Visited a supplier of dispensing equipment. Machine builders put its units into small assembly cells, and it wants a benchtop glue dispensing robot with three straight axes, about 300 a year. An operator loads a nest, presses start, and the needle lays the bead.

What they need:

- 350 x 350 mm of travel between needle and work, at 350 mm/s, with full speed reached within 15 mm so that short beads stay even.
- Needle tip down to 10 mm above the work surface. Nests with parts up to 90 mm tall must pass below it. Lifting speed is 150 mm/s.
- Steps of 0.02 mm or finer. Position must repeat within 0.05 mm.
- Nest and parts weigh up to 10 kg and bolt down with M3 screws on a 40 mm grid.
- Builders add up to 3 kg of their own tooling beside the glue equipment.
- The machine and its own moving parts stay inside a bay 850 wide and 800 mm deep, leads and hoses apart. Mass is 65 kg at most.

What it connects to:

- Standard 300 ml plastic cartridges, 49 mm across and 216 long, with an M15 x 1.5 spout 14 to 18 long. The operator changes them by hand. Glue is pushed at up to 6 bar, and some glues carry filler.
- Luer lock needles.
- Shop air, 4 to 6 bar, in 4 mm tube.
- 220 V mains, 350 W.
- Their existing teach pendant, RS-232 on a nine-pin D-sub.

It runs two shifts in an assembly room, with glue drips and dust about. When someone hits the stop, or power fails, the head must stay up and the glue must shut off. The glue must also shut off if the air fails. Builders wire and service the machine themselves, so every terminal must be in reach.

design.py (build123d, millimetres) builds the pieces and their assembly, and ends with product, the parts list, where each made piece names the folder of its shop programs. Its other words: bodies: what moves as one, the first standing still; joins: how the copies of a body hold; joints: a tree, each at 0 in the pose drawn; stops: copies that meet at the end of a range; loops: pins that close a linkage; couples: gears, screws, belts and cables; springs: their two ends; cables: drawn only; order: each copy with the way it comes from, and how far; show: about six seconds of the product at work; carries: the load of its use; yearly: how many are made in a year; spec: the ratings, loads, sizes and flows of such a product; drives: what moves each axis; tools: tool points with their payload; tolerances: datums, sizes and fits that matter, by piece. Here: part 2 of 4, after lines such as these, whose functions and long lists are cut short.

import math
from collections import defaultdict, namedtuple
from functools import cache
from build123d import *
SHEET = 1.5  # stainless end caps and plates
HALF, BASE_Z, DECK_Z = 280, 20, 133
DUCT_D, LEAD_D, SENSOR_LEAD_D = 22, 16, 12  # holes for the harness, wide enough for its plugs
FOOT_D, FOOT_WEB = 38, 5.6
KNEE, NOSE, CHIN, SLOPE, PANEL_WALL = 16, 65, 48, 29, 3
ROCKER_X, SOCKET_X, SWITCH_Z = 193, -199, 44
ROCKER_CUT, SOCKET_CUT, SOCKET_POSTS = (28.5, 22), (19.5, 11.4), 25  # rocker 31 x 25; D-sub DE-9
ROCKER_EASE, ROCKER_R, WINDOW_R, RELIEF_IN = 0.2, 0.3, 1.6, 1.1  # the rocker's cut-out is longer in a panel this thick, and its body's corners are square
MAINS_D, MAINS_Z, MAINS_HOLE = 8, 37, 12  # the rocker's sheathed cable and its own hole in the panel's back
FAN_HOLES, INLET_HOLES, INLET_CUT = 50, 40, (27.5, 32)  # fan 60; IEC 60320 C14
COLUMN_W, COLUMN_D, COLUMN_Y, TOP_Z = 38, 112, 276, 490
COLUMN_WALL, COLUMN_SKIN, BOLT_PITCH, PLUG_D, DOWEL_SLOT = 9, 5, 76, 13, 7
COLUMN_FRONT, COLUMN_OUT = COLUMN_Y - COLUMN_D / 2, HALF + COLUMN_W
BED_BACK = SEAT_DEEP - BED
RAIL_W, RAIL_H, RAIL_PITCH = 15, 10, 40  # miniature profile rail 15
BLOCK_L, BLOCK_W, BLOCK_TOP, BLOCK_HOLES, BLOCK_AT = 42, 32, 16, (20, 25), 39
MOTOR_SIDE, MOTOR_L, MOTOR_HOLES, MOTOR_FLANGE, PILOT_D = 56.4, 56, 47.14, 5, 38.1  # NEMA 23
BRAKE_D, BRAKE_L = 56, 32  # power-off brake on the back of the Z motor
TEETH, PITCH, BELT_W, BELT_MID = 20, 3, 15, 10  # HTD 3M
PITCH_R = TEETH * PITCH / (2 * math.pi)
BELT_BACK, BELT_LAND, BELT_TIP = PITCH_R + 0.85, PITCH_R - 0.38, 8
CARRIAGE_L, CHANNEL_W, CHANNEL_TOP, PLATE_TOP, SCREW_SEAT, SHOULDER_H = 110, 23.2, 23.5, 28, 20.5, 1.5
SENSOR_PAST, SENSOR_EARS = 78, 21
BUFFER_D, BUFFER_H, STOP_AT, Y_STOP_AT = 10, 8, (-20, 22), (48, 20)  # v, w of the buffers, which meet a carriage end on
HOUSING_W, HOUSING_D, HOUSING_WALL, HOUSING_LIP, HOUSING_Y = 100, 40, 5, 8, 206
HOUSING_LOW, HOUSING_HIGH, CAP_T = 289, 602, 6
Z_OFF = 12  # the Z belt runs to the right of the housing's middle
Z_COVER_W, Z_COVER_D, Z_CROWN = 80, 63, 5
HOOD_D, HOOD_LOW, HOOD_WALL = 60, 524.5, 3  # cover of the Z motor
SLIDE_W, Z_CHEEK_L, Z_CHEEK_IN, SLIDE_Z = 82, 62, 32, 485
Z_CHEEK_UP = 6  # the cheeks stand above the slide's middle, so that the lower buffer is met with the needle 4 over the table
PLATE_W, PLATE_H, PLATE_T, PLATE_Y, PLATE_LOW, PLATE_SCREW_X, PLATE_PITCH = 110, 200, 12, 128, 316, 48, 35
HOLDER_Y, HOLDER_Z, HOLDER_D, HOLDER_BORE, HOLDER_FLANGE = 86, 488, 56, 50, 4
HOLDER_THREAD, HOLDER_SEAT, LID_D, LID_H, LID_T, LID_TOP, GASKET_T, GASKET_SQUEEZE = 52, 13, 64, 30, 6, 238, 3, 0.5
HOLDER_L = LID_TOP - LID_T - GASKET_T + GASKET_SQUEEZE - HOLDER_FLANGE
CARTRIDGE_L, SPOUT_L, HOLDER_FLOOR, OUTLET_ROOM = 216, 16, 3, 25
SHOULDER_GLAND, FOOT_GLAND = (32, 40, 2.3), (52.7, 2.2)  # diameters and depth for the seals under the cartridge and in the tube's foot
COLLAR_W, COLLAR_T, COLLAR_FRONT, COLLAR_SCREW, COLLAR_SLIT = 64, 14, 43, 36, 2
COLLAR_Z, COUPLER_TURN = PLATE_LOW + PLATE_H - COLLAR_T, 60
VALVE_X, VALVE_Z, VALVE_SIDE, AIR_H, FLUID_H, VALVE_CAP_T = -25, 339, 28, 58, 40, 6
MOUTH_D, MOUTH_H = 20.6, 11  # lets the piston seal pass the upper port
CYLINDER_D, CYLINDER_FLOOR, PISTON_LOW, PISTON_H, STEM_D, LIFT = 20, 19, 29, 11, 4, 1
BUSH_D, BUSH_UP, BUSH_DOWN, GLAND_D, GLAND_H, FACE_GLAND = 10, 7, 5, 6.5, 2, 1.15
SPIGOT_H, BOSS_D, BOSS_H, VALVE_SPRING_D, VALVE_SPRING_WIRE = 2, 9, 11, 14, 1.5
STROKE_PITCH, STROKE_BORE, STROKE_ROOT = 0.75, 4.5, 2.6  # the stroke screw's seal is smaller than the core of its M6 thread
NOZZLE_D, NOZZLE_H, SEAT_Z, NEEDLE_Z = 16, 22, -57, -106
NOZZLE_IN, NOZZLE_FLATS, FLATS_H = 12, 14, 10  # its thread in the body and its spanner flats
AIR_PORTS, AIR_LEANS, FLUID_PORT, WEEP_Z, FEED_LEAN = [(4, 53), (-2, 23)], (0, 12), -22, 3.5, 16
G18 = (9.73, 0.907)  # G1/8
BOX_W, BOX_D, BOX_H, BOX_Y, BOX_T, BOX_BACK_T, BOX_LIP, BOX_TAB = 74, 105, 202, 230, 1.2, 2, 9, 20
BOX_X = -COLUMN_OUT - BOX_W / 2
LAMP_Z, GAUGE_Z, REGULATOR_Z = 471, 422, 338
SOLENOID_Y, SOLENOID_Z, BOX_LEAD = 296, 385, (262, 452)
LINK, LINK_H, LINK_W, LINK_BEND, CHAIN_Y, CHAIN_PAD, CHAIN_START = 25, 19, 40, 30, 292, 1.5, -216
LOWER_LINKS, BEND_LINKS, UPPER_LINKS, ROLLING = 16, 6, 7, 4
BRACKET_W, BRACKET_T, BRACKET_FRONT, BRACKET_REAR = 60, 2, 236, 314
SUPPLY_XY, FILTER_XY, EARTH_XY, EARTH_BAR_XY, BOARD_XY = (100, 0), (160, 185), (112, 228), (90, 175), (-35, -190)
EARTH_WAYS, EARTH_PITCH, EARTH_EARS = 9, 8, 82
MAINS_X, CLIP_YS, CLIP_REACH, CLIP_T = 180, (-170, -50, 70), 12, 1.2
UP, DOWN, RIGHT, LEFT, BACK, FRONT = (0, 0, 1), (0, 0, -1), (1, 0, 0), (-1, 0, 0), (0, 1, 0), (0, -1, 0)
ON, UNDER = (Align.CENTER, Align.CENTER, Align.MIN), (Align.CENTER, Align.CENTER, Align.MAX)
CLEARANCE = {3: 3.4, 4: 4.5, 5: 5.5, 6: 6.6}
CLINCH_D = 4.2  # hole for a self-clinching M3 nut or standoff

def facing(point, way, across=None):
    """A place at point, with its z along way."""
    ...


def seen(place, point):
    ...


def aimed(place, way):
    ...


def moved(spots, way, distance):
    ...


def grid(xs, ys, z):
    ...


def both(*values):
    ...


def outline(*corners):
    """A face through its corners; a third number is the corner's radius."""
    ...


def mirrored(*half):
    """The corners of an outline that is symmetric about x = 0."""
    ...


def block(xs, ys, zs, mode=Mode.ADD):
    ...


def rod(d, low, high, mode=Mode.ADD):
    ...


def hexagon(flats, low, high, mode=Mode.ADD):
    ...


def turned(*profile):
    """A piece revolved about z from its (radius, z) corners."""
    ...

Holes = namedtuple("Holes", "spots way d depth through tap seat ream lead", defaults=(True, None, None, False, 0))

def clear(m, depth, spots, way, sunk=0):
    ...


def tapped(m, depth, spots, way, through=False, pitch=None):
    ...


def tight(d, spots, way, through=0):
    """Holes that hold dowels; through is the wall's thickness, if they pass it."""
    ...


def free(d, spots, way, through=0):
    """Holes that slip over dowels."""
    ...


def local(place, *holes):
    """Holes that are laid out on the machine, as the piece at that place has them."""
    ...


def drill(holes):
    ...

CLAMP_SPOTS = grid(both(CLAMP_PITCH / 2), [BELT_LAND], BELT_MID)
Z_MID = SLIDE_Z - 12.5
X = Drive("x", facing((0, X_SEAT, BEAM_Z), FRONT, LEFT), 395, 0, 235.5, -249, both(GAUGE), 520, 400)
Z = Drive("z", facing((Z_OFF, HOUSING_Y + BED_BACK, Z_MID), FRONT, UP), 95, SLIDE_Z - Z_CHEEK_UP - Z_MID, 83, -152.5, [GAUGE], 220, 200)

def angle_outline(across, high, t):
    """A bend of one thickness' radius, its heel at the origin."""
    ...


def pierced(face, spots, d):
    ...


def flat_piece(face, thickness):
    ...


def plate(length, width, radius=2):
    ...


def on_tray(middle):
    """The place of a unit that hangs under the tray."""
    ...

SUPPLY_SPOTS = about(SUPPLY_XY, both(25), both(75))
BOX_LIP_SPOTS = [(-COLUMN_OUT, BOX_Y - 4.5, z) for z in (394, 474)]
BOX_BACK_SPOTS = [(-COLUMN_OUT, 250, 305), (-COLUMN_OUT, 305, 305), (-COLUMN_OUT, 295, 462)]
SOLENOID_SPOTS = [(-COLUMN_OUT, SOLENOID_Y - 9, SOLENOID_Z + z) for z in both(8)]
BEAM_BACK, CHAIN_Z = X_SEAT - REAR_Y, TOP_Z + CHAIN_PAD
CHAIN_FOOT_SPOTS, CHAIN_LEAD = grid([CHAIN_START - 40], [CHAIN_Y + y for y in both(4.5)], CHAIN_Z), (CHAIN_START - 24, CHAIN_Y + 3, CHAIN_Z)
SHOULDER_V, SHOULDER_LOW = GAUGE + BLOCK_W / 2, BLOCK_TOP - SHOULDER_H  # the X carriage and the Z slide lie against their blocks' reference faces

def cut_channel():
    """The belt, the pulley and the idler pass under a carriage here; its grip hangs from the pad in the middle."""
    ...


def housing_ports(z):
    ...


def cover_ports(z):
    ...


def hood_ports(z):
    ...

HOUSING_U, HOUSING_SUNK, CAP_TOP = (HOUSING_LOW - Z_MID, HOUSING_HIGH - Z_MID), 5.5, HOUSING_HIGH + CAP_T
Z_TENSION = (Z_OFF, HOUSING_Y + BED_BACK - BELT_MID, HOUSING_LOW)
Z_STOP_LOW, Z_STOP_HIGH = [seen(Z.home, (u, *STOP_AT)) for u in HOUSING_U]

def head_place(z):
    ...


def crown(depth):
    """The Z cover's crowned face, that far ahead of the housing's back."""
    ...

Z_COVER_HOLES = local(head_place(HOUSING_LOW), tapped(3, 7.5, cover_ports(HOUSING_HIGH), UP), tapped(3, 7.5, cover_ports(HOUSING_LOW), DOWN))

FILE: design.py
def z_cover_section():
    with BuildSketch() as section:
        add(outline(*mirrored((Z_COVER_W / 2, 8 - Z_COVER_D), (Z_COVER_W / 2, -Z_COVER_D - 1))))
        add(crown(Z_COVER_D), mode=Mode.INTERSECT)
        add(crown(Z_COVER_D - 2) & plate(Z_COVER_W - 4, 200), mode=Mode.SUBTRACT)
        with Locations(*[(x, y - 1) for x, y, _ in Z_COVER_HOLES[0].spots]):
            SlotOverall(8, 6, rotation=90)
        add(crown(Z_COVER_D), mode=Mode.INTERSECT)
    return section.sketch


def make_z_cover():
    with BuildPart() as cover:
        extrude(z_cover_section(), HOUSING_HIGH - HOUSING_LOW)
        drill(Z_COVER_HOLES)
    return cover.part


def z_cap(rear, holes):
    edge, tongue = HOUSING_W / 2, Z_COVER_W / 2 + 1
    with BuildPart() as cap:
        with BuildSketch():
            add(outline(*mirrored((edge, rear, 1.5), (edge, -HOUSING_D, 1.5), (tongue, -HOUSING_D, 4.5), (tongue, -Z_COVER_D - 1))))
            add(crown(Z_COVER_D), mode=Mode.INTERSECT)
        extrude(amount=CAP_T)
        drill(holes)
    return cap.part


BRACKET_SPOTS = grid(both(20), [BRACKET_FRONT + 12], CAP_TOP)
TOP_CAP_HOLES = local(head_place(HOUSING_HIGH), clear(4, CAP_T, housing_ports(CAP_TOP), UP), clear(3, CAP_T, cover_ports(CAP_TOP) + hood_ports(CAP_TOP), UP),
                      tapped(4, CAP_T, BRACKET_SPOTS + moved([Z_STOP_HIGH], UP, CAP_T), UP, True))
BOTTOM_CAP_HOLES = local(head_place(HOUSING_LOW - CAP_T), clear(4, CAP_T, [*housing_ports(HOUSING_LOW), Z_TENSION], UP), clear(3, CAP_T, cover_ports(HOUSING_LOW), UP), tapped(4, CAP_T, [Z_STOP_LOW], UP, True))


def make_top_cap():
    return z_cap(HOOD_D, TOP_CAP_HOLES)


def make_bottom_cap():
    return z_cap(0, BOTTOM_CAP_HOLES)


HOOD_LEAD, BRAKE_SPOT = (-30, HOUSING_Y + HOOD_D, 555), (Z_OFF, HOOD_D, Z_MID + Z.motor - HOOD_LOW)
HOOD_HOLES = local(head_place(HOOD_LOW), tapped(3, 7.5, hood_ports(HOUSING_HIGH), UP), tapped(3, 8, hood_ports(HOOD_LOW), DOWN), Holes([HOOD_LEAD], BACK, LEAD_D, HOOD_WALL))


def motor_cover_section():
    edge = HOUSING_W / 2
    with BuildSketch() as section:
        add(outline(*mirrored((edge, HOOD_D, 1.5), (edge, 0), (edge - HOOD_WALL, 0), (edge - HOOD_WALL, HOOD_D - HOOD_WALL))))
        with Locations(*[spot[:2] for spot in HOOD_HOLES[0].spots]):
            Circle(3.4)
        with Locations(*[(x, y) for x in both(edge) for y in (10, 29)]):
            Rectangle(1.6, 2, mode=Mode.SUBTRACT)
    return section.sketch


def brake_window():  # the brake stands out through the cover's back
    with BuildSketch(Plane(origin=BRAKE_SPOT, z_dir=BACK)) as window:
        Circle(BRAKE_D / 2 + 1)
    return window.sketch


def make_motor_cover():
    with BuildPart() as cover:
        extrude(motor_cover_section(), HOUSING_HIGH - HOOD_LOW)
        extrude(brake_window(), -HOOD_WALL, mode=Mode.SUBTRACT)
        drill(HOOD_HOLES)
    return cover.part


def make_motor_cover_floor():
    return flat_piece(pierced(outline(*mirrored((HOUSING_W / 2, 0), (HOUSING_W / 2, HOOD_D, 1.5))), HOOD_HOLES[0].spots, CLEARANCE[3]), SHEET)


CHAIN_END = CHAIN_START + LINK * (LOWER_LINKS - UPPER_LINKS)
CHAIN_HEAD_SPOTS = grid([CHAIN_END - 22], [CHAIN_Y + y for y in both(9)], CAP_TOP)


def make_chain_bracket():
    face = outline(*mirrored((BRACKET_W / 2, BRACKET_FRONT - HOUSING_Y, 2), (BRACKET_W / 2, BRACKET_REAR - HOUSING_Y, 2)))
    return flat_piece(pierced(face, moved(BRACKET_SPOTS + CHAIN_HEAD_SPOTS, FRONT, HOUSING_Y), CLEARANCE[4]), BRACKET_T)


PLATE_BACK, PLATE_SUNK = PLATE_Y + PLATE_T, 5.5
PLATE_SPOTS = [(x, PLATE_BACK, SLIDE_Z + PLATE_PITCH * (0.5 - k)) for k in range(4) for x in both(PLATE_SCREW_X)]
PLATE_DOWELS = grid(both(PLATE_SCREW_X), [PLATE_BACK], SLIDE_Z)
SLIDE_HOLES = [*Z.carriage_holes(PLATE_TOP), *local(Z.carriage, tapped(5, 11, PLATE_SPOTS[:4], FRONT), tight(4, PLATE_DOWELS, FRONT))]
WING_LOW, WING_HIGH, Z_CHEEK_TOP = BED_BACK + HOUSING_D + 1, 44, HOUSING_Y + BED_BACK - PLATE_BACK


def make_z_slide():
    with BuildPart() as slide:
        block(both(CARRIAGE_L / 2), [Z_OFF + v for v in both(SLIDE_W / 2)], (BLOCK_TOP, PLATE_TOP))
        block(both(CARRIAGE_L / 2), (SHOULDER_V, Z_OFF + SLIDE_W / 2), (SHOULDER_LOW, BLOCK_TOP))
        cheek = [(Z_CHEEK_IN, PLATE_TOP), (SLIDE_W / 2, PLATE_TOP), (SLIDE_W / 2, WING_LOW), (PLATE_SCREW_X + 6, WING_LOW), (PLATE_SCREW_X + 6, Z_CHEEK_TOP), (PLATE_SCREW_X - 6, Z_CHEEK_TOP), (PLATE_SCREW_X - 6, WING_HIGH), (Z_CHEEK_IN, WING_HIGH)]
        for way in (-1, 1):
            extrude(Plane.YZ.offset(Z_CHEEK_UP) * outline(*[(Z_OFF + way * v, w) for v, w in cheek]), Z_CHEEK_L / 2, both=True)
        cut_channel()
        drill(SLIDE_HOLES)
    return slide.part


# ---------------------------------------------------------------- tool plate and cartridge holder

PLATE_PLACE = facing((0, PLATE_BACK, PLATE_LOW + PLATE_H / 2), FRONT)
VALVE_PLACE = Pos(VALVE_X, PLATE_Y - VALVE_SIDE / 2, VALVE_Z)
HOLDER_PLACE, COLLAR_PLACE = Pos(0, HOLDER_Y, HOLDER_Z), Pos(0, HOLDER_Y, COLLAR_Z)
# The valve sits on two dowels; with Z run down its screws lie below the housing, where a key reaches them
VALVE_SPOTS, VALVE_DOWELS = [(VALVE_X + x, PLATE_Y, VALVE_Z - 9) for x in both(5.5)], [(VALVE_X, PLATE_Y, VALVE_Z - z) for z in (3, 19)]
COLLAR_SPOTS = [(x, PLATE_Y, COLLAR_Z + COLLAR_T / 2) for x in both(22)]
VALVE_SUNK = 6
PLATE_HOLES = local(PLATE_PLACE, clear(5, PLATE_T, moved(PLATE_SPOTS, FRONT, PLATE_T), FRONT, PLATE_SUNK), tapped(5, PLATE_T, grid(both(32), [PLATE_Y], PLATE_LOW + 7), FRONT, True),
                    clear(4, PLATE_T, moved(VALVE_SPOTS, BACK, PLATE_T), BACK, VALVE_SUNK), clear(5, PLATE_T, moved(COLLAR_SPOTS, BACK, PLATE_T), BACK, PLATE_SUNK),
                    tight(3, VALVE_DOWELS, FRONT), free(4, PLATE_DOWELS, BACK))


def make_tool_plate():
    with BuildPart() as tool_plate:
        extrude(plate(PLATE_W, PLATE_H), PLATE_T)
        drill(PLATE_HOLES)
    return tool_plate.part


COLLAR_SUNK, COLLAR_BORE = 5.5, HOLDER_D + 0.06
COLLAR_HOLES = [clear(5, COLLAR_W / 2, [(-COLLAR_W / 2, -COLLAR_SCREW, COLLAR_T / 2)], LEFT, COLLAR_SUNK), tapped(5, 16, [(0, -COLLAR_SCREW, COLLAR_T / 2)], LEFT),
                *local(COLLAR_PLACE, tapped(5, 11, COLLAR_SPOTS, BACK))]


def collar_outline():
    return outline(*mirrored((COLLAR_W / 2, PLATE_Y - HOLDER_Y), (COLLAR_W / 2, -COLLAR_FRONT, 2)))


def make_holder_clamp():
    with BuildPart() as clamp:
        extrude(collar_outline(), COLLAR_T, dir=UP)
        Hole(COLLAR_BORE / 2)
        block(both(COLLAR_SLIT / 2), (-COLLAR_FRONT, 0), (0, COLLAR_T), Mode.SUBTRACT)
        drill(COLLAR_HOLES)
    return clamp.part


TUBE_THREADS = (10, 23)  # lengths of the M52 x 1 inside its foot and the M56 x 1.5 round its top
TUBE_RELIEF = [(HOLDER_THREAD / 2 + 0.2, TUBE_THREADS[0]), (HOLDER_THREAD / 2 + 0.2, TUBE_THREADS[0] + 3)]
TUBE_MOUTH = [(FOOT_GLAND[0] / 2 + 0.3, 0), (FOOT_GLAND[0] / 2, 0.3), (FOOT_GLAND[0] / 2, FOOT_GLAND[1]), (HOLDER_THREAD / 2, FOOT_GLAND[1])]


def make_holder_tube():
    return turned((HOLDER_D / 2, 0), (HOLDER_D / 2, HOLDER_L - 1), (HOLDER_D / 2 - 1, HOLDER_L), (HOLDER_BORE / 2, HOLDER_L),
                  (HOLDER_BORE / 2, TUBE_RELIEF[1][1]), *TUBE_RELIEF[::-1], (HOLDER_THREAD / 2, TUBE_THREADS[0]), *TUBE_MOUTH[::-1])


BOTTOM_BORE = 17
BOTTOM_OUTSIDE = [(HOLDER_THREAD / 2 - 0.7, HOLDER_SEAT), (HOLDER_THREAD / 2, HOLDER_SEAT - 0.7), (HOLDER_THREAD / 2, HOLDER_FLANGE + 2), (HOLDER_THREAD / 2 - 0.8, HOLDER_FLANGE + 2),
                  (HOLDER_THREAD / 2 - 0.8, HOLDER_FLANGE), (HOLDER_D / 2, HOLDER_FLANGE), (HOLDER_D / 2, 1), (HOLDER_D / 2 - 1, 0)]
BOTTOM_INSIDE = [(OUTLET_ROOM / 2 + 0.5, 0), (OUTLET_ROOM / 2, 0.5), (OUTLET_ROOM / 2, HOLDER_SEAT - HOLDER_FLOOR), (BOTTOM_BORE / 2, HOLDER_SEAT - HOLDER_FLOOR)]


def shoulder_gland():
    with BuildSketch(Plane.XY.offset(HOLDER_SEAT)) as gland:
        Circle(SHOULDER_GLAND[1] / 2)
        Circle(SHOULDER_GLAND[0] / 2, mode=Mode.SUBTRACT)
    return gland.sketch


def make_holder_bottom():  # the air presses the cartridge's shoulder onto the seal in its groove; the outlet cone reaches up to the thin floor
    with BuildPart() as bottom:
        revolve(Plane.XZ * outline(*BOTTOM_OUTSIDE, *BOTTOM_INSIDE, (BOTTOM_BORE / 2, HOLDER_SEAT)), Axis.Z)
        extrude(shoulder_gland(), -SHOULDER_GLAND[2], mode=Mode.SUBTRACT)
    return bottom.part


LID_RELIEF = 5


def make_holder_cap():
    return turned((G18[0] / 2, 0), (LID_D / 2 - 1, 0), (LID_D / 2, -1), (LID_D / 2, 0.5 - LID_H), (LID_D / 2 - 0.5, -LID_H), (HOLDER_D / 2, -LID_H), (HOLDER_D / 2, -LID_T - LID_RELIEF),
                  (HOLDER_D / 2 + 0.25, -LID_T - LID_RELIEF), (HOLDER_D / 2 + 0.25, -LID_T), (G18[0] / 2, -LID_T))


def make_cap_gasket():  # it snaps in behind the cap's thread, and seals on the tube's end; its notches let the air past the cartridge's rim
    with BuildPart() as gasket:
        Cylinder(HOLDER_D / 2, GASKET_T, align=UNDER)
        Hole(18)
        with BuildSketch():
            SlotOverall(HOLDER_BORE, 4)
        extrude(amount=-GASKET_T, mode=Mode.SUBTRACT)
    return gasket.part


# ---------------------------------------------------------------- needle valve

VALVE_FACE, SPIGOT_D = -VALVE_SIDE / 2, MOUTH_D - 0.1
VALVE_CAP_SPOTS = grid(both(10.5), both(10.5), AIR_H)
TIE_SPOTS, TIE_SUNK = [(10, 10, 0), (-10, -10, 0)], 6


def stem_way(way, bush, through):
    """The pilot for the guide bush, the seal's gland behind it, and the stem's hole."""
    return [Holes([(0, 0, 0)], way, BUSH_D, bush, False, ream=True, lead=0.3), Holes([(0, 0, -way[2] * bush)], way, STEM_D + 0.3, through - bush, seat=(GLAND_D, GLAND_H))]


AIR_BODY_HOLES = [Holes([(0, 0, AIR_H)], UP, MOUTH_D, MOUTH_H, False, seat=(MOUTH_D + 3.8, FACE_GLAND), ream=True),
                  Holes([(0, 0, AIR_H - MOUTH_H)], UP, CYLINDER_D, AIR_H - MOUTH_H - CYLINDER_FLOOR, False, ream=True, lead=0.25), tapped(3, 7.5, VALVE_CAP_SPOTS, UP),
                  *stem_way(DOWN, BUSH_UP, CYLINDER_FLOOR), tapped(3, 7.5, TIE_SPOTS, DOWN), tapped(5, 6.5, [(x, VALVE_FACE, z) for x, z in AIR_PORTS], FRONT, True),
                  Holes([(0, VALVE_FACE, WEEP_Z)], FRONT, 2, 10)]
FLUID_BODY_HOLES = [tapped(10, NOZZLE_IN + 1.6, [(0, 0, -FLUID_H)], DOWN, pitch=1)._replace(depth=26, seat=(13.8, FACE_GLAND)), *stem_way(UP, BUSH_DOWN, FLUID_H - 26),
                    clear(3, FLUID_H, moved(TIE_SPOTS, DOWN, FLUID_H), DOWN, TIE_SUNK), tapped(G18[0], 8, [(0, VALVE_FACE, FLUID_PORT)], FRONT, pitch=G18[1])._replace(depth=12),
                    *local(VALVE_PLACE, tapped(4, 7.2, VALVE_SPOTS, BACK), free(3, VALVE_DOWELS, BACK))]
VALVE_CAP_HOLES = [clear(3, VALVE_CAP_T, [(x, y, VALVE_CAP_T) for x, y, _ in VALVE_CAP_SPOTS], UP), tapped(6, 7.5, [(0, 0, VALVE_CAP_T)], UP, pitch=STROKE_PITCH),
                   Holes([(0, 0, VALVE_CAP_T)], UP, STROKE_BORE, VALVE_CAP_T + BOSS_H, ream=True)]
STROKE_CORE, STROKE_STEP, STROKE_LEAD = VALVE_CAP_HOLES[1].d, VALVE_CAP_T - VALVE_CAP_HOLES[1].depth, 0.6


def valve_outline():
    return plate(VALVE_SIDE, VALVE_SIDE, 1)


def make_air_body():
    with BuildPart() as body:
        extrude(valve_outline(), AIR_H)
        drill(AIR_BODY_HOLES)
    return body.part


def make_fluid_body():
    with BuildPart() as body:
        extrude(valve_outline(), -FLUID_H)
        drill(FLUID_BODY_HOLES)
    return body.part


def make_valve_cap():
    with BuildPart() as cap:
        extrude(valve_outline(), VALVE_CAP_T)
        rod(SPIGOT_D, -SPIGOT_H, 0)
        rod(BOSS_D, -BOSS_H, 0)  # guides the spring and seals the stroke screw
        drill(VALVE_CAP_HOLES)
        with Locations((0, 0, STROKE_STEP)):  # leads the seal into its bore
            Cone(STROKE_BORE / 2, STROKE_CORE / 2, STROKE_LEAD, align=UNDER, mode=Mode.SUBTRACT)
    return cap.part


def groove(r, floor, middle, width):
    return [(r, middle + width / 2), (floor, middle + width / 2), (floor, middle - width / 2), (r, middle - width / 2)]


PISTON_R = CYLINDER_D / 2 - 0.05
PISTON_OUTSIDE = [(PISTON_R - 0.5, PISTON_H), (PISTON_R, PISTON_H - 0.5), *groove(PISTON_R, CYLINDER_D / 2 - 1.25, PISTON_H / 2, 2), (PISTON_R, 0.5), (PISTON_R - 0.5, 0)]
PISTON_HOLE = tapped(3, 6.5, [(0, 0, 0)], DOWN)


def make_piston():
    with BuildPart() as piston:
        revolve(Plane.XZ * outline((0, PISTON_H), *PISTON_OUTSIDE, (0, 0)), Axis.Z)
        drill([PISTON_HOLE])
    return piston.part


STEM_TOP = [(1.1, PISTON_LOW + 5.5), (1.5, PISTON_LOW + 5.1), (1.5, PISTON_LOW + 1), (1.15, PISTON_LOW + 1), (1.15, PISTON_LOW), (STEM_D / 2, PISTON_LOW)]
STEM_LEAD, STEM_LEAD_L = 0.4, 1.5  # a taper of 15 degrees behind the tip leads the stem through its seals
STEM_CONE = [(STEM_D / 2 - STEM_LEAD, SEAT_Z + 1 - STEM_LEAD), (1.2, SEAT_Z + 0.2)]
STEM_TIP = [(STEM_D / 2, STEM_CONE[0][1] + STEM_LEAD_L), *STEM_CONE]


def make_stem():  # its hardened 90 degree tip lies in the nozzle's cone over its whole flank, clear of the orifice's edge
    return turned((0, STEM_TOP[0][1]), *STEM_TOP, *STEM_TIP, (0, STEM_TIP[-1][1]))


BUSH_R, BUSH_BORE = BUSH_D / 2 - 0.015, STEM_D + 0.05
BUSH_OUTSIDE = [(BUSH_R - 0.3, BUSH_UP - 0.2), (BUSH_R, BUSH_UP - 0.5), *groove(BUSH_R, 4.2, WEEP_Z, 3), (BUSH_R, 0.3 - BUSH_DOWN), (BUSH_R - 0.3, -BUSH_DOWN)]
BUSH_HOLES = [Holes([(0, -4.2, WEEP_Z)], FRONT, 1.5, 3)]


def make_guide_bush():  # pilots the two bodies, retains both stem seals and drains between them
    with BuildPart() as bush:
        revolve(Plane.XZ * outline((BUSH_BORE / 2, BUSH_UP - 0.2), *BUSH_OUTSIDE, (BUSH_BORE / 2, -BUSH_DOWN)), Axis.Z)
        with Locations(facing((0, 0, WEEP_Z), FRONT)):
            Cylinder(BUSH_HOLES[0].d / 2, BUSH_D, align=ON, mode=Mode.SUBTRACT)
    return bush.part


NOZZLE_TOP = [(4.3, NOZZLE_IN), (5, NOZZLE_IN - 0.7), (5, 2), (4.25, 2), (4.25, 0), (NOZZLE_D / 2, 0), (NOZZLE_D / 2, 2 - NOZZLE_H)]
NOZZLE_FOOT = [(NOZZLE_D / 2 - 2, -NOZZLE_H), (2.3, -NOZZLE_H), (2.3, -NOZZLE_H - 2), (3, -NOZZLE_H - 2), (3, -NOZZLE_H - 6.3), (2.3, -NOZZLE_H - 7)]
NOZZLE_BORE, ORIFICE, NOZZLE_SEAT = 6, 2, SEAT_Z + FLUID_H
SEAT_CONE = [(ORIFICE / 2, NOZZLE_SEAT), (NOZZLE_BORE / 2, NOZZLE_SEAT + (NOZZLE_BORE - ORIFICE) / 2)]


def make_nozzle():
    with BuildPart() as nozzle:
        revolve(Plane.XZ * outline(*NOZZLE_TOP, *NOZZLE_FOOT, (ORIFICE / 2, NOZZLE_FOOT[-1][1]), *SEAT_CONE, (NOZZLE_BORE / 2, NOZZLE_IN)), Axis.Z)
        for x in both(NOZZLE_FLATS / 2):
            block((x, 2 * x), both(NOZZLE_D / 2), (-NOZZLE_H, FLATS_H - NOZZLE_H), Mode.SUBTRACT)
    return nozzle.part


STROKE_SEAL, STROKE_THREAD, KNOB_LOW, KNOB_D, KNOB_H = 10, 17.5, 29, 15, 8
STROKE_R = STROKE_BORE / 2 - 0.025
STROKE_SHANK = [(1.7, 0), (2, 0.3), (2, 6), (STROKE_R, 6.4), *groove(STROKE_R, STROKE_ROOT / 2, STROKE_SEAL, 1.6)[::-1], (STROKE_R, STROKE_THREAD - 0.8), (3, STROKE_THREAD),
                (3, KNOB_LOW - 2), (2.3, KNOB_LOW - 2), (2.3, KNOB_LOW)]
STROKE_KNOB = [(KNOB_D / 2 - 1, KNOB_LOW), (KNOB_D / 2, KNOB_LOW + 1), (KNOB_D / 2, KNOB_LOW + KNOB_H - 1), (KNOB_D / 2 - 1, KNOB_LOW + KNOB_H)]


def make_stroke_screw():  # its tip stops the piston
    return turned((0, 0), *STROKE_SHANK, *STROKE_KNOB, (0, KNOB_LOW + KNOB_H))


def coil(d, wire, length):
    return turned((d / 2 - wire, 0), (d / 2, 0), (d / 2, length), (d / 2 - wire, length))


VALVE_SPRING_L = AIR_H - SPIGOT_H - PISTON_LOW - PISTON_H
VALVE_SPRING_FREE = VALVE_SPRING_L + 7.5  # 50 N: it shuts the valve against glue and seals if the air fails


def make_valve_spring():
    return coil(VALVE_SPRING_D, VALVE_SPRING_WIRE, VALVE_SPRING_L)


# ---------------------------------------------------------------- air box

BOX_LOW, BOX_REAR, BOX_IN = TOP_Z - BOX_H, BOX_Y + BOX_D, BOX_W - BOX_BACK_T
BOX_PLACE, BOX_BACK_PLACE = Pos(-COLUMN_OUT - BOX_W, BOX_Y, BOX_LOW), Pos(-COLUMN_OUT, BOX_REAR - BOX_T, BOX_LOW + BOX_T)
TOP_UNIONS = [(BOX_X + 6, BOX_Y + 16, TOP_Z), (BOX_X + 2, BOX_Y + 42, TOP_Z)]
REAR_UNIONS = [(BOX_X - 12, BOX_REAR, z) for z in (465, 312)]  # cartridge air and air inlet
BOX_REAR_SPOTS = [(-COLUMN_OUT - 12, BOX_REAR, z) for z in (320, 460)]
BOX_FLOOR_SPOTS = [(-COLUMN_OUT - 12, y, BOX_LOW) for y in (252, 310)]
BOX_HOLES = local(BOX_PLACE, *[Holes([(BOX_X, BOX_Y, z)], FRONT, d, BOX_T) for z, d in ((LAMP_Z, 8.2), (GAUGE_Z, 40.5), (REGULATOR_Z, 30.5))], Holes(TOP_UNIONS, UP, 12.3, BOX_T),
                  Holes(REAR_UNIONS, BACK, 12.3, BOX_T), clear(3, BOX_T, BOX_REAR_SPOTS, BACK), clear(3, BOX_T, BOX_FLOOR_SPOTS, DOWN))
BOX_BACK_CUTS = local(BOX_BACK_PLACE, clear(3, BOX_BACK_T, BOX_LIP_SPOTS + SOLENOID_SPOTS, RIGHT), clear(4, BOX_BACK_T, BOX_BACK_SPOTS, RIGHT), Holes([(-COLUMN_OUT, *BOX_LEAD)], RIGHT, 12, BOX_BACK_T))
BOX_BACK_HOLES = local(BOX_BACK_PLACE, Holes(moved(BOX_REAR_SPOTS, FRONT, BOX_T), BACK, CLINCH_D, BOX_BACK_T), Holes(moved(BOX_FLOOR_SPOTS, UP, BOX_T), DOWN, CLINCH_D, BOX_BACK_T))
BOX_RELIEF, BOX_GAP = 3 * BOX_T, 0.5
BACK_D, BACK_H, BACK_RELIEF = BOX_D + BOX_LIP - BOX_T, BOX_H - 2 * BOX_T - 0.5, 8


def channel_outline(width, t):
    """A channel with legs BOX_IN long along x, bent to a radius of one thickness."""
    return outline((BOX_IN, 0), (0, 0, 2 * t), (0, width, 2 * t), (BOX_IN, width), (BOX_IN, width - t), (t, width - t, t), (t, t, t), (BOX_IN, t))


def make_air_box():
    with BuildPart() as box:
        extrude(Plane.XY.offset(BOX_RELIEF) * channel_outline(BOX_D, BOX_T), BOX_H - 2 * BOX_RELIEF)
        extrude(Plane.XZ.offset(-BOX_RELIEF) * channel_outline(BOX_H, BOX_T), 2 * BOX_RELIEF - BOX_D)
        for y in (0, BOX_D - BOX_T):  # front and rear lap over top and floor
            block((BOX_RELIEF, BOX_IN), (y, y + BOX_T), (0, BOX_H))
        for z in (0, BOX_H - BOX_T):
            block((BOX_RELIEF, BOX_IN), (BOX_T + BOX_GAP, BOX_D - BOX_T - BOX_GAP), (z, z + BOX_T))
        drill(BOX_HOLES)
    return box.part


def make_air_box_back():
    with BuildPart() as back:
        extrude(Plane(origin=(0, 0, BACK_RELIEF), x_dir=LEFT, z_dir=UP) * angle_outline(BOX_TAB, BACK_D, BOX_BACK_T), BACK_H - 2 * BACK_RELIEF)
        tab = extrude(Plane(origin=(0, -BACK_RELIEF, 0), x_dir=LEFT, z_dir=BACK) * angle_outline(BOX_TAB, BACK_RELIEF + 1, BOX_BACK_T), 2 * BACK_RELIEF - BOX_D, mode=Mode.PRIVATE)
        add(tab)
        mirror(tab, about=Plane.XY.offset(BACK_H / 2))  # the upper tab bears the cover's top under a hand
        drill(BOX_BACK_CUTS + BOX_BACK_HOLES)
    return back.part


# ---------------------------------------------------------------- bought: fasteners, bearings and seals

@cache
def make_cap_screw(m, length):
    with BuildPart() as screw:
        head, tip = {3: 5.5, 4: 7, 5: 8.5, 6: 10}[m] / 2, 0.12 * m
        revolve(Plane.XZ * outline((0, -length), (m / 2 - tip, -length), (m / 2, tip - length), (m / 2, 0), (head, 0), (head, 0.9 * m), (head - 0.1 * m, m), (0, m)), Axis.Z)
        hexagon({3: 2.5, 4: 3, 5: 4, 6: 5}[m], 0.45 * m, m, Mode.SUBTRACT)
    return screw.part


@cache
def make_button_screw(m, length):
    with BuildPart() as screw:
        head, high, tip = 0.95 * m, 0.55 * m, 0.12 * m
        with BuildSketch(Plane.XZ):
            with BuildLine():
                Polyline((0.42 * m, high), (0, high), (0, -length), (m / 2 - tip, -length), (m / 2, tip - length), (m / 2, 0), (head, 0), (head, 0.15 * high))
                RadiusArc((0.42 * m, high), (head, 0.15 * high), m)
            make_face()
        revolve(axis=Axis.Z)
        hexagon(m / 2 + 0.5, 0.4 * high, high, Mode.SUBTRACT)
    return screw.part


@cache
def make_countersunk_screw(m, length):
    with BuildPart() as screw:
        head, tip = 1.12 * m, 0.12 * m
        revolve(Plane.XZ * outline((0, -length), (m / 2 - tip, -length), (m / 2, tip - length), (m / 2, m / 2 - head), (head, 0), (0, 0)), Axis.Z)
        hexagon(m / 2 + 0.5, -0.4 * m, 0, Mode.SUBTRACT)
    return screw.part


@cache
def make_clinch_stud():
    return turned((0, 0), (2, 0), (2, 9.5), (1.55, 10), (0, 10))


@cache
def make_clinch_nut():
    return turned((1.5, -0.9), (CLINCH_D / 2, -0.9), (CLINCH_D / 2, 0), (3.15, 0), (3.15, 1.5), (1.5, 1.5))


@cache
def make_set_screw():
    with BuildPart() as screw:
        revolve(Plane.XZ * outline((0, 0), (2, 0), (2, -3.3), (1.25, -4), (0, -4)), Axis.Z)
        hexagon(2, -1.5, 0, Mode.SUBTRACT)
    return screw.part


@cache
def make_nut(d, flats, high):
    with BuildPart() as nut:
        hexagon(flats, 0, high)
        Hole(d / 2)
    return nut.part


@cache
def make_ring(bore, d, high):
    return turned((bore / 2, 0), (d / 2, 0), (d / 2, high), (bore / 2, high))


@cache
def make_dowel(d, length):
    return turned((0, 0), (0.4 * d, 0), (d / 2, 0.1 * d), (d / 2, length - 0.1 * d), (0.4 * d, length), (0, length))


@cache
def make_o_ring(bore, cord):
    with BuildPart() as ring:
        Torus((bore + cord) / 2, cord / 2)
    return ring.part


@cache
def make_slot_nut():
    with BuildPart() as nut:
        extrude(Plane.YZ * outline(*mirrored((2.95, 0.9), (2.95, 0), (5.3, 0), (5.3, -3.2), (3.5, -5))), 8.5, both=True)
        Hole(3)
    return nut.part


@cache
def make_bolt_cap():
    return turned((0, 0.8), (7.5, 0.8), (8, 0), (PLUG_D / 2 - 0.1, 0), (PLUG_D / 2 - 0.1, -COLUMN_SKIN), (PLUG_D / 2 + 0.3, -COLUMN_SKIN - 0.1), (PLUG_D / 2 - 0.4, -7.5), (5.5, -7.5), (5.5, -0.5), (0, -0.5))


@cache
def make_foot():
    return turned((3.2, 0), (FOOT_D / 2, 0), (FOOT_D / 2 - 3, -BASE_Z, 2), (6.5, -BASE_Z), (6.5, -FOOT_WEB), (3.2, -FOOT_WEB))


@cache
def make_stop_post(length):
    with BuildPart() as post:
        hexagon(7, 0, length)
        rod(4, -6, 0)
        rod(4, length - 8, length, Mode.SUBTRACT)
    return post.part


def make_grommet(hole, wall):
    r = hole / 2
    return turned((r - 2, -1.5), (r + 0.5, -1.5), (r + 1.2, 0), (r, 0), (r, wall), (r + 2, wall), (r + 2, wall + 1.5), (r - 2, wall + 1.5))


@cache
def make_snap_bush(hole, wall):
    r = hole / 2
    return turned((r - 1, -2), (r - 0.1, -2), (r + 0.4, 0), (r - 0.05, 0), (r - 0.05, wall), (r + 2.5, wall), (r + 2.5, wall + 1.2), (r - 1, wall + 1.2))


TIE_OUT = 9


def make_cable_tie():
    with BuildPart() as tie:
        rod(11, -1.25, 1.25)
        block((4, TIE_OUT), both(2), both(2))
        block((TIE_OUT - 1, TIE_OUT), both(4), both(4))
        Hole(4.3)
    return tie.part


@cache
def make_buffer():
    return turned((0, -6), (2, -6), (2, 0), (BUFFER_D / 2, 0), (BUFFER_D / 2, BUFFER_H, 1), (0, BUFFER_H))

@cache
def make_cable_clip():
    with BuildPart() as clip:
        with BuildSketch(Plane.XZ):
            add(outline((0, 0), (CLIP_REACH + 5, 0), (CLIP_REACH + 5, 2 * CLIP_T), (0, 2 * CLIP_T)))
            with Locations((0, CLIP_T + MAINS_D / 2)):
                Circle(CLIP_T + MAINS_D / 2)
                Circle(MAINS_D / 2, mode=Mode.SUBTRACT)
        extrude(amount=5, both=True)
        drill([clear(4, 2 * CLIP_T, [(CLIP_REACH, 0, 2 * CLIP_T)], UP)])
    return clip.part


COUPLING_L, COUPLING_SIZES = 24, {3: (10, 5), 4: (7, 8), 6: (10, 8)}  # by the number of ways


@cache
def make_coupling(ways):  # a keyed plug latched in its socket
    width, high = COUPLING_SIZES[ways]
    with BuildPart() as coupling:
        block(both(high / 2), both(width / 2), (-COUPLING_L / 2, 4))
        block(both(high / 2 - 0.5), both(width / 2 - 0.5), (4, COUPLING_L / 2))
        block((0, high / 2 + 1.2), both(1.5), (0, 9))
    return coupling.part


# ---------------------------------------------------------------- bought: guides and drives

def rail_section(play=0):
    w, waist = RAIL_W / 2 + play, 6.3 + play
    return outline(*mirrored((w, 0), (w, 4.5), (waist, 5.8), (waist, 6.8), (w, 8), (w, RAIL_H - 0.5 + play), (w - 0.5, RAIL_H + play)))


RAIL_SUNK = 4.5


@cache
def make_rail(axis_name):
    axis = Z if axis_name == "z" else X
    with BuildPart() as rail:
        extrude(Plane.YZ * rail_section(), axis.rail_length / 2, both=True)
        drill([Holes([(u, 0, RAIL_H) for u, v, _ in axis.rail_spots if v > 0], UP, 3.5, RAIL_H, seat=(6, RAIL_SUNK))])
    return rail.part


BLOCK_SPOTS = grid(both(BLOCK_HOLES[0] / 2), both(BLOCK_HOLES[1] / 2), BLOCK_TOP)


@cache
def make_guide_block():
    with BuildPart() as guide:
        block(both(13.4), both(BLOCK_W / 2), (4, BLOCK_TOP))
        block(both(BLOCK_L / 2), both(BLOCK_W / 2 - 0.5), (4, BLOCK_TOP - 0.6))
        extrude(Plane.YZ * rail_section(0.05), BLOCK_L, both=True, mode=Mode.SUBTRACT)
        drill([Holes(BLOCK_SPOTS, UP, 3, 4.2)])
    return guide.part


@cache
def make_motor():
    with BuildPart() as motor:
        Box(MOTOR_SIDE, MOTOR_SIDE, MOTOR_L, align=UNDER)
        chamfer(motor.edges().filter_by(Axis.Z), 3)
        with Locations((0, 0, -MOTOR_FLANGE)):
            with GridLocations(MOTOR_SIDE, MOTOR_SIDE, 2, 2):
                Box(19, 19, MOTOR_L, align=UNDER, mode=Mode.SUBTRACT)
        rod(PILOT_D, 0, 1.6)
        drill([Holes(grid(both(MOTOR_HOLES / 2), both(MOTOR_HOLES / 2), 0), UP, 5.1, MOTOR_FLANGE)])
        revolve(Plane.XZ * outline((0, 2), (4.05, 2), (4.05, -10), (14.2, -10), (14.2, -44), (4.05, -44), (4.05, -52), (0, -52)), Axis.Z, mode=Mode.SUBTRACT)
    return motor.part


def make_brake_motor():
    with BuildPart() as motor:
        add(make_motor())
        rod(BRAKE_D, -MOTOR_L - BRAKE_L, -MOTOR_L)
        chamfer(motor.edges().group_by(Axis.Z)[0], 1)
    return motor.part


@cache
def make_rotor():
    with BuildPart() as rotor:
        revolve(Plane.XZ * outline((0, 21), (3.5, 21), (4, 20.5), (4, -10.1), (14, -10.1), (14, -43.9), (4, -43.9), (4, -51.5), (0, -51.5)), Axis.Z)
        block((3.5, 5), both(4), (2, 21), Mode.SUBTRACT)
    return rotor.part


HUB_LOW, SET_SCREW_W = -7, -3.2


@cache
def make_pulley():
    with BuildPart() as pulley:
        face = BELT_W + 1.6
        with BuildSketch(Plane.XY.offset(BELT_MID)):
            Circle(BELT_LAND)
            with PolarLocations(BELT_LAND + 0.2, TEETH):
                SlotOverall(3, 1.9, mode=Mode.SUBTRACT)
        extrude(amount=face / 2, both=True)
        rod(22, BELT_MID + face / 2, BELT_MID + face / 2 + 1.1)
        rod(22, BELT_MID - face / 2 - 1.1, BELT_MID - face / 2)
        rod(16, HUB_LOW, BELT_MID - face / 2)
        Hole(4)
        with Locations(*[facing((0, 0, SET_SCREW_W), way) for way in (RIGHT, BACK)]):
            Cylinder(2, 9, align=ON, mode=Mode.SUBTRACT)
    return pulley.part


def belt_length(axis):
    return 2 * (axis.motor - axis.idler) + TEETH * PITCH


def on_belt(axis, s, r):
    """The point s along the belt from the clamp's middle, first toward the motor, at radius r."""
    run, half = axis.motor - axis.idler, TEETH * PITCH / 2
    s = (s + axis.pose - axis.idler) % belt_length(axis)
    way, start, end = (1, axis.idler, axis.motor) if s < run + half else (-1, axis.motor, axis.idler)
    s %= run + half
    turn = max(s - run, 0) / PITCH_R
    return (start + way * s, way * r) if s < run else (end + way * r * math.sin(turn), way * r * math.cos(turn))


def make_belt(axis):
    tooth = [(-0.9, BELT_LAND), (-0.45, BELT_TIP), (0.45, BELT_TIP), (0.9, BELT_LAND)]
    inside = [on_belt(axis, (k + 0.5) * PITCH + s, r) for k in range(round(belt_length(axis) / PITCH)) for s, r in tooth]
    with BuildPart() as belt:
        with BuildSketch(Plane.XY.offset(BELT_MID)):
            with Locations(((axis.motor + axis.idler) / 2, 0)):
                SlotCenterToCenter(axis.motor - axis.idler, 2 * BELT_BACK)
            Polygon(*inside, align=None, mode=Mode.SUBTRACT)
        extrude(amount=BELT_W / 2, both=True)
        drill([clear(3, 3, moved(CLAMP_SPOTS, (axis.pose, BELT_BACK - BELT_LAND, 0), 1), BACK)])
    return belt.part


SENSOR_EAR_T = 3


@cache
def make_home_sensor():
    with BuildPart() as sensor:
        block(both(3), both(SENSOR_EARS / 2 + 3.5), (0, SENSOR_EAR_T))
        block(both(3), both(6.5), (0, 22))
        for low in (10, 18.3):  # lamp and receiver
            block((-12, 0), both(3), (low, low + 3.7))
        drill([clear(3, SENSOR_EAR_T, grid([0], both(SENSOR_EARS / 2), SENSOR_EAR_T), UP)])
    return sensor.part


# ---------------------------------------------------------------- bought: drag chain

def chain_cheeks(profile, eye, pin):
    """The two side plates of a link or end: the half that takes the last link's pin at x = eye, and the half with its own pin at x = pin."""
    inner, step, outer = LINK_W / 2 - 4.4, LINK_W / 2 - 2.1, LINK_W / 2
    for way in (-1, 1):
        extrude(Plane.XZ.offset(-way * inner) * profile, way * (inner - outer))
        if eye is not None:
            with Locations(facing((eye, way * outer, 0), (0, way, 0))):
                Cylinder(3.1, outer - inner, align=UNDER, mode=Mode.SUBTRACT)
            with Locations(facing((eye, way * (step + 0.1), 0), (0, way, 0))):
                Cylinder(LINK_H / 2 + 0.3, 4, align=UNDER, mode=Mode.SUBTRACT)
                with Locations((-6, 0, 0)):
                    Box(22, 22, 4, align=UNDER, mode=Mode.SUBTRACT)
        if pin is not None:
            with Locations(facing((pin, way * (step - 0.1), 0), (0, way, 0))):
                Cylinder(LINK_H / 2 + 0.3, 4, align=ON, mode=Mode.SUBTRACT)
                with Locations((6, 0, 0)):
                    Box(22, 22, 4, align=ON, mode=Mode.SUBTRACT)
                Cylinder(3, 1.8, align=ON)


LINK_IN = LINK_W / 2 - 4.4


@cache
def make_chain_link():
    with BuildSketch() as profile:
        with Locations((LINK / 2, 0)):
            SlotCenterToCenter(LINK, LINK_H)
    with BuildPart() as link:
        chain_cheeks(profile.sketch, 0, LINK)
        for way in (-1, 1):
            block((6.5, LINK - 6.5), both(LINK_IN), (way * (LINK_H / 2 - 2), way * LINK_H / 2))
    return link.part


CHAIN_FOOT_T = 2.5


def make_chain_foot():
    with BuildPart() as foot:
        low = -LINK_H / 2
        chain_cheeks(outline((-46, low), (-low, low, 9.4), (-low, -low, 9.4), (-24, -low), (-46, 3)), None, 0)
        block((-46, -12), both(LINK_IN), (low, low + CHAIN_FOOT_T))
        drill(local(Pos(CHAIN_START, CHAIN_Y, CHAIN_Z - low - CHAIN_FOOT_T), clear(4, CHAIN_FOOT_T, CHAIN_FOOT_SPOTS, UP), Holes([CHAIN_LEAD], UP, LEAD_D + 1, CHAIN_FOOT_T)))
    return foot.part


def chain_turns(x=0):
    """The bend at each pin with the head at x: the bow rolls along at half the head's speed, and opens a little between two links."""
    rolled = x / (2 * LINK)
    middle, span = LOWER_LINKS + BEND_LINKS / 2 + rolled, BEND_LINKS + 0.5 * abs(rolled - round(rolled))
    return [180 / span * min(max(span / 2 - abs(k - middle) + 0.5, 0), 1) for k in range(LOWER_LINKS + BEND_LINKS + UPPER_LINKS)]


def chain_places(x=0):
    places = [Pos(CHAIN_START, CHAIN_Y, CHAIN_Z + LINK_H / 2)]
    for turn in chain_turns(x):
        places[-1] *= Rot(0, -turn, 0)
        places.append(places[-1] * Pos(LINK, 0, 0))
    return places


CHAIN = chain_places()
CHAIN_HEAD_T = 3
CHAIN_HEAD_HOLES = local(CHAIN[-1], clear(4, CHAIN_HEAD_T, CHAIN_HEAD_SPOTS, UP))[0]


def make_chain_head():
    with BuildPart() as head:
        half, pad = LINK_H / 2, CHAIN_HEAD_HOLES.spots[0][2]
        chain_cheeks(outline((31, -half), (-half, -half, 9.4), (-half, half, 9.4), (31, half)), 0, None)
        block((13, 31), both(LINK_IN + 1), (pad, pad + CHAIN_HEAD_T))
        drill([CHAIN_HEAD_HOLES])
    return head.part


# ---------------------------------------------------------------- bought: controls and electrics

@cache
def make_button_body():
    with BuildPart() as body:
        revolve(Plane.XZ * outline((0, -30), (8.5, -30), (8.5, -16), (9.5, -16), (9.5, 0), (11, 0), (11, 1), (9.5, 2), (7.4, 2), (7.4, -4), (0, -4)), Axis.Z)
        with Locations((0, 0, -30)):
            with GridLocations(9.5, 1, 2, 1):
                Box(0.5, 2.8, 5, align=UNDER)
    return body.part


@cache
def make_button():
    return turned((0, -4), (7.25, -4), (7.25, 2.3, 0.5), (0, 2.3))


def make_stop_body():
    with BuildPart() as body:
        revolve(Plane.XZ * outline((0, -28), (7.5, -28), (7.5, -10), (8, -10), (8, 0), (11.5, 0), (11.5, 8, 1), (6.6, 8), (6.6, -2), (0, -2)), Axis.Z)
        with Locations((0, 0, -28)):
            with GridLocations(6, 8, 2, 2):
                Box(2.8, 0.5, 6, align=UNDER)
    return body.part


def make_stop_head():
    with BuildPart() as head:
        revolve(Plane.XZ * outline((0, 2), (6.55, 2), (6.55, 12), (14.5, 12, 1), (14.5, 23, 5), (0, 23)), Axis.Z)
        with BuildSketch(Plane.XY.offset(23)):
            for turn in (0, 120, 240):
                SlotArc(CenterArc((0, 0), 6.5, turn, 75, mode=Mode.PRIVATE), 1.4)
        extrude(amount=-0.6, mode=Mode.SUBTRACT)
    return head.part


def make_rocker_body():
    with BuildPart() as body:
        extrude(plate(31, 25, 1), 2.2)
        extrude(plate(ROCKER_CUT[0] - 0.3, ROCKER_CUT[1] - 0.3, ROCKER_R), -17)
        for way in (-1, 1):  # catches behind the panel
            edge = way * ROCKER_CUT[0] / 2
            extrude(Plane.XZ * outline((edge - way, -PANEL_WALL), (edge + way * 0.6, -PANEL_WALL), (edge - way * 0.2, -11), (edge - way, -11)), 4, both=True)
        block(both(11.6), both(9), (-4, 3), Mode.SUBTRACT)
        with Locations((0, 0, -17)):
            with GridLocations(10, 11, 2, 2):
                Box(0.8, 6.3, 9, align=UNDER)
    return body.part


def make_rocker():
    with BuildPart() as rocker:
        extrude(Plane.XZ * outline((-11.5, -4), (11.5, -4), (11.5, 6.5), (0, 3), (-11.5, 2.5)), 8.9, both=True)
    return rocker.part


BOOT_LOW, BOOT_HIGH, BOOT_T, BOOT_STRETCH = -38, -11.5, 1.6, 1.4


def make_rocker_boot():  # stretched over the rocker, it shuts its tabs in up to the cable's sheath
    inside = [side - 0.3 - BOOT_STRETCH for side in ROCKER_CUT]
    with BuildPart() as boot:
        extrude(Plane.XY.offset(BOOT_LOW) * plate(*[side + 2 * BOOT_T for side in inside], ROCKER_R + BOOT_T), BOOT_HIGH - BOOT_LOW)
        extrude(Plane.XY.offset(BOOT_LOW + BOOT_T) * plate(*inside, ROCKER_R), BOOT_HIGH - BOOT_LOW, mode=Mode.SUBTRACT)
        drill([Holes([(0, MAINS_Z - SWITCH_Z, BOOT_LOW)], DOWN, MAINS_D, BOOT_T)])
    return boot.part


def d_shell(length, width):
    return outline(*mirrored((length / 2 - 1.4, -width / 2, 2), (length / 2, width / 2, 2)))


def make_pendant_socket():  # D-sub DE-9
    with BuildPart() as socket:
        extrude(plate(31, 12.5, 1), 1)
        extrude(d_shell(16.3, 7.9), 7)
        extrude(plate(SOCKET_CUT[0] - 0.4, SOCKET_CUT[1] - 0.4, 2), -9)
        drill([clear(3, 1, grid(both(SOCKET_POSTS / 2), [0], 1), UP)])
    return socket.part


@cache
def make_jack_post():
    with BuildPart() as post:
        hexagon(4.8, 0, 5)
        rod(3, -5, 0)
        rod(2.8, 1, 5, Mode.SUBTRACT)
    return post.part


PLUG_END = 46


def make_pendant_plug():
    with BuildPart() as plug:
        extrude(Plane.XZ * outline(*mirrored((16.5, 1.5, 1), (16.5, 16, 2), (9, 22, 3), (7, 33, 1))), 7.5, both=True)
        fillet(plug.faces().sort_by(Axis.Y)[-1].edges() + plug.faces().sort_by(Axis.Y)[0].edges(), 0.8)
        revolve(Plane.XZ * outline((0, 33), (5.2, 33), (3.6, PLUG_END), (0, PLUG_END)), Axis.Z)
        for z in range(35, PLUG_END - 1, 3):  # ribs of the strain relief
            revolve(Plane.XZ * outline((3.1, z), (5.5, z), (5.5, z + 1), (3.1, z + 1)), Axis.Z, mode=Mode.SUBTRACT)
        with GridLocations(SOCKET_POSTS, 1, 2, 1):  # thumb screws
            rod(4, 15, 26)
            rod(6.5, 26, 42)
            rod(6, 0, 6, Mode.SUBTRACT)
            rod(2.8, 2.5, 6)
        extrude(d_shell(16.3, 7.9), 7, mode=Mode.SUBTRACT)
    return plug.part


INLET_FLANGE = 3


def make_mains_inlet():
    with BuildPart() as inlet:
        extrude(outline(*mirrored((15.5, -18, 2), (25, -4, 2), (25, 4, 2), (15.5, 18, 2))), INLET_FLANGE)
        extrude(plate(INLET_CUT[0] - 0.4, INLET_CUT[1] - 0.4, 2.2), -24)
        extrude(Plane.XY.offset(INLET_FLANGE) * outline(*mirrored((12, -3), (12, 8), (7, 13))), -16, mode=Mode.SUBTRACT)
        for x, y in ((-7, 3), (0, 7), (7, 3)):
            block((x - 1, x + 1), (y - 2, y + 2), (-32, 0))
        drill([clear(3, INLET_FLANGE, grid(both(INLET_HOLES / 2), [0], INLET_FLANGE), UP)._replace(lead=1.66)])
    return inlet.part


FAN_FLANGE = 4


def make_fan_frame():
    with BuildPart() as frame:
        for low in (0, 25 - FAN_FLANGE):
            extrude(Plane.XY.offset(low) * plate(60, 60, 4), FAN_FLANGE)
        rod(59.6, 0, 25)
        Hole(28.5)
        rod(30, 0, 3)
        rod(3, 0, 20)
        Box(58, 4, 3, align=ON)
        Box(4, 58, 3, align=ON)
        drill([Holes(grid(both(FAN_HOLES / 2), both(FAN_HOLES / 2), 0), DOWN, 4.3, 25)])
    return frame.part


def make_fan_rotor():
    with BuildPart() as rotor:
        rod(30, 4, 24)
        with PolarLocations(20.5, 7):
            with Locations(Location((0, 0, 14), (40, 0, 0))):
                Box(13, 1, 19)
        rod(3.1, 0, 20, Mode.SUBTRACT)
    return rotor.part


SUPPLY_HOLES = local(on_tray(SUPPLY_XY), Holes(SUPPLY_SPOTS, UP, 4, 5))[0]


def make_power_supply():
    with BuildPart() as supply:
        Box(115, 215, 30, align=ON)
        block(both(56), (-108, -90), (12, 30), Mode.SUBTRACT)
        with Locations((0, 55, 0)):
            rod(58, 28, 30, Mode.SUBTRACT)
        drill([SUPPLY_HOLES])
    return supply.part


def make_supply_terminals():
    with BuildPart() as strip:
        with Locations((0, -99, 12)):
            Box(88, 12, 10, align=ON)
            with GridLocations(9.5, 1, 9, 1):
                rod(6.5, 7, 10, Mode.SUBTRACT)
    return strip.part


EAR_T = 3


def eared(width, length, high, pitch):
    """A case that stands on a foot with a screw ear at each end."""
    extrude(plate(width, pitch + 9), EAR_T)
    Box(width, length, high, align=ON)
    drill([clear(4, EAR_T, grid([0], both(pitch / 2), EAR_T), UP)])


@cache
def make_stepper_driver():
    with BuildPart() as driver:
        eared(75, 102, 34, 112)
        with Locations((-10, 0, 34)):
            with GridLocations(8, 1, 6, 1):
                Box(4, 104, 8, align=UNDER, mode=Mode.SUBTRACT)
        for y, length in ((-30, 26), (27, 32)):  # signal plug; supply and motor plug
            block((37, 48), (y - length / 2, y + length / 2), (12, 26))
    return driver.part


def make_mains_filter():
    with BuildPart() as unit:
        eared(46, 60, 29, 74)
        block(both(18), both(30), (15, 25), Mode.SUBTRACT)
    return unit.part


def make_filter_terminals():
    with BuildPart() as insert:
        block(both(18), both(30), (15, 25))
        with Locations((0, 0, 20)):
            with GridLocations(24, 1, 2, 1):
                Box(6.3, 76, 0.8)
    return insert.part


def make_stop_relay():
    with BuildPart() as relay:
        eared(32, 36, 32, 50)
        with Locations((0, 0, 32)):
            with GridLocations(16, 20, 2, 2):
                Box(6.3, 0.8, 9, align=ON)
    return relay.part


def make_earth_bar():
    with BuildPart() as bar:
        eared(9, EARTH_WAYS * EARTH_PITCH, 9, EARTH_EARS)
        drill([Holes(grid([0], [EARTH_PITCH * (k - EARTH_WAYS // 2) for k in range(EARTH_WAYS)], 9), UP, 4, 5)])
    return bar.part


@cache
def make_earth_tag():
    with BuildPart() as tag:
        rod(9, 0, 0.8)
        block((0, 9), both(2), (0, 0.8))
        block((9, 18), both(2), (0, 4))
        Hole(2.15)
    return tag.part


# ---------------------------------------------------------------- bought: air and glue fittings

Elbow = namedtuple("Elbow", "thread stud flats tube body axis reach")
AIR_ELBOW, FEED_ELBOW, CAP_COUPLER = Elbow(5, 3.5, 8, 4, 10, 11, 17), Elbow(G18[0], 6, 13, 8, 15, 17, 25), Elbow(G18[0], 5.5, 12, 4, 10, 9, 15)
SOCKET_DEEP, COUPLER_TOP = 10, 14.5


def elbow(size):
    """The thread points to -z, the tube goes in from +x."""
    rod(size.thread, -size.stud, 0)
    hexagon(size.flats, 0, 3.5)
    rod(size.body - 3, 0, size.axis)
    with Locations(facing((0, 0, size.axis), RIGHT)):
        rod(size.body, -size.body / 2, size.reach - SOCKET_DEEP)
        rod(size.body - 2, 0, size.reach)
        rod(size.body, size.reach - SOCKET_DEEP + 2, size.reach - 3.5)
        rod(size.body, size.reach - 2, size.reach)
        rod(size.tube, size.reach - SOCKET_DEEP, size.reach, Mode.SUBTRACT)
        rod(size.tube * 0.7, -size.tube * 0.35, size.reach, Mode.SUBTRACT)
    rod(size.tube * 0.6, -size.stud, size.axis, Mode.SUBTRACT)


@cache
def make_elbow(size):
    with BuildPart() as fitting:
        elbow(size)
    return fitting.part


def make_cap_coupler():
    with BuildPart() as coupler:
        elbow(CAP_COUPLER)
        rod(8, CAP_COUPLER.axis + 3, COUPLER_TOP)
        rod(5, COUPLER_TOP - 2, COUPLER_TOP, Mode.SUBTRACT)
        extrude(Plane.YZ * outline((3, 7), (16, 13), (16, 15.5), (3, 12)), 4, both=True)  # latch
    return coupler.part


def make_coupler_button():
    with BuildPart() as button:
        rod(5, COUPLER_TOP - 2, COUPLER_TOP)
        rod(9, COUPLER_TOP, COUPLER_TOP + 1.5)
    return button.part


COUPLER_PLUG_L = 16


def make_coupler_plug():  # it shuts the line when it is pulled
    mouth, end = CAP_COUPLER.reach, CAP_COUPLER.reach + COUPLER_PLUG_L
    return turned((1.2, mouth - SOCKET_DEEP), (2, mouth - SOCKET_DEEP), (2, mouth), (4.5, mouth), (4.5, end, 1), (2, end), (2, end - SOCKET_DEEP), (1.2, end - SOCKET_DEEP))


CARTRIDGE_TOP, CARTRIDGE_TIP, OUTLET_TOP = HOLDER_SEAT + CARTRIDGE_L, HOLDER_SEAT - SPOUT_L, 7.5


def make_cartridge():
    return turned((4, CARTRIDGE_TIP), (7.5, CARTRIDGE_TIP), (7.5, HOLDER_SEAT), (24.5, HOLDER_SEAT), (24.5, CARTRIDGE_TOP), (23, CARTRIDGE_TOP), (23, HOLDER_SEAT + 2), (4, HOLDER_SEAT + 2))


def make_cartridge_plunger():
    return turned((0, 195), (23, 195), (23, 215), (21.5, 215), (21.5, 197), (0, 197))


OUTLET_LOW = -30


def make_outlet_cone():
    return turned((7.5, OUTLET_TOP), (11.5, OUTLET_TOP), (11.5, -7), (9, -12), (6, -17), (3, -17), (3, CARTRIDGE_TIP), (7.5, CARTRIDGE_TIP))


def make_outlet_nut():
    with BuildPart() as nut:
        hexagon(14, OUTLET_LOW + 1, -18)
        rod(12, OUTLET_LOW, -17)
        Hole(3)
        rod(FEED_ELBOW.tube, OUTLET_LOW, OUTLET_LOW + SOCKET_DEEP, Mode.SUBTRACT)
    return nut.part


FEED_PLACE = VALVE_PLACE * facing((0, VALVE_FACE, FLUID_PORT), FRONT, UP) * Rot(0, 0, -FEED_LEAN)
OUTLET_PLACE = HOLDER_PLACE * Pos(0, 0, OUTLET_LOW)


def make_feed_tube():
    mouth = Vector(seen(OUTLET_PLACE.inverse() * FEED_PLACE, (FEED_ELBOW.reach, 0, FEED_ELBOW.axis)))
    way = Vector(aimed(FEED_PLACE, LEFT))
    with BuildPart() as tube:
        with BuildLine():
            Line((0, 0, SOCKET_DEEP), (0, 0, -2))
            Bezier((0, 0, -2), (0, 0, -70), mouth - way * 40, mouth - way * 2)
            Line(mouth - way * 2, mouth + way * SOCKET_DEEP)
        with BuildSketch(Plane.XY.offset(SOCKET_DEEP)):
            Circle(FEED_ELBOW.tube / 2)
            Circle(3, mode=Mode.SUBTRACT)
        sweep()
    return tube.part
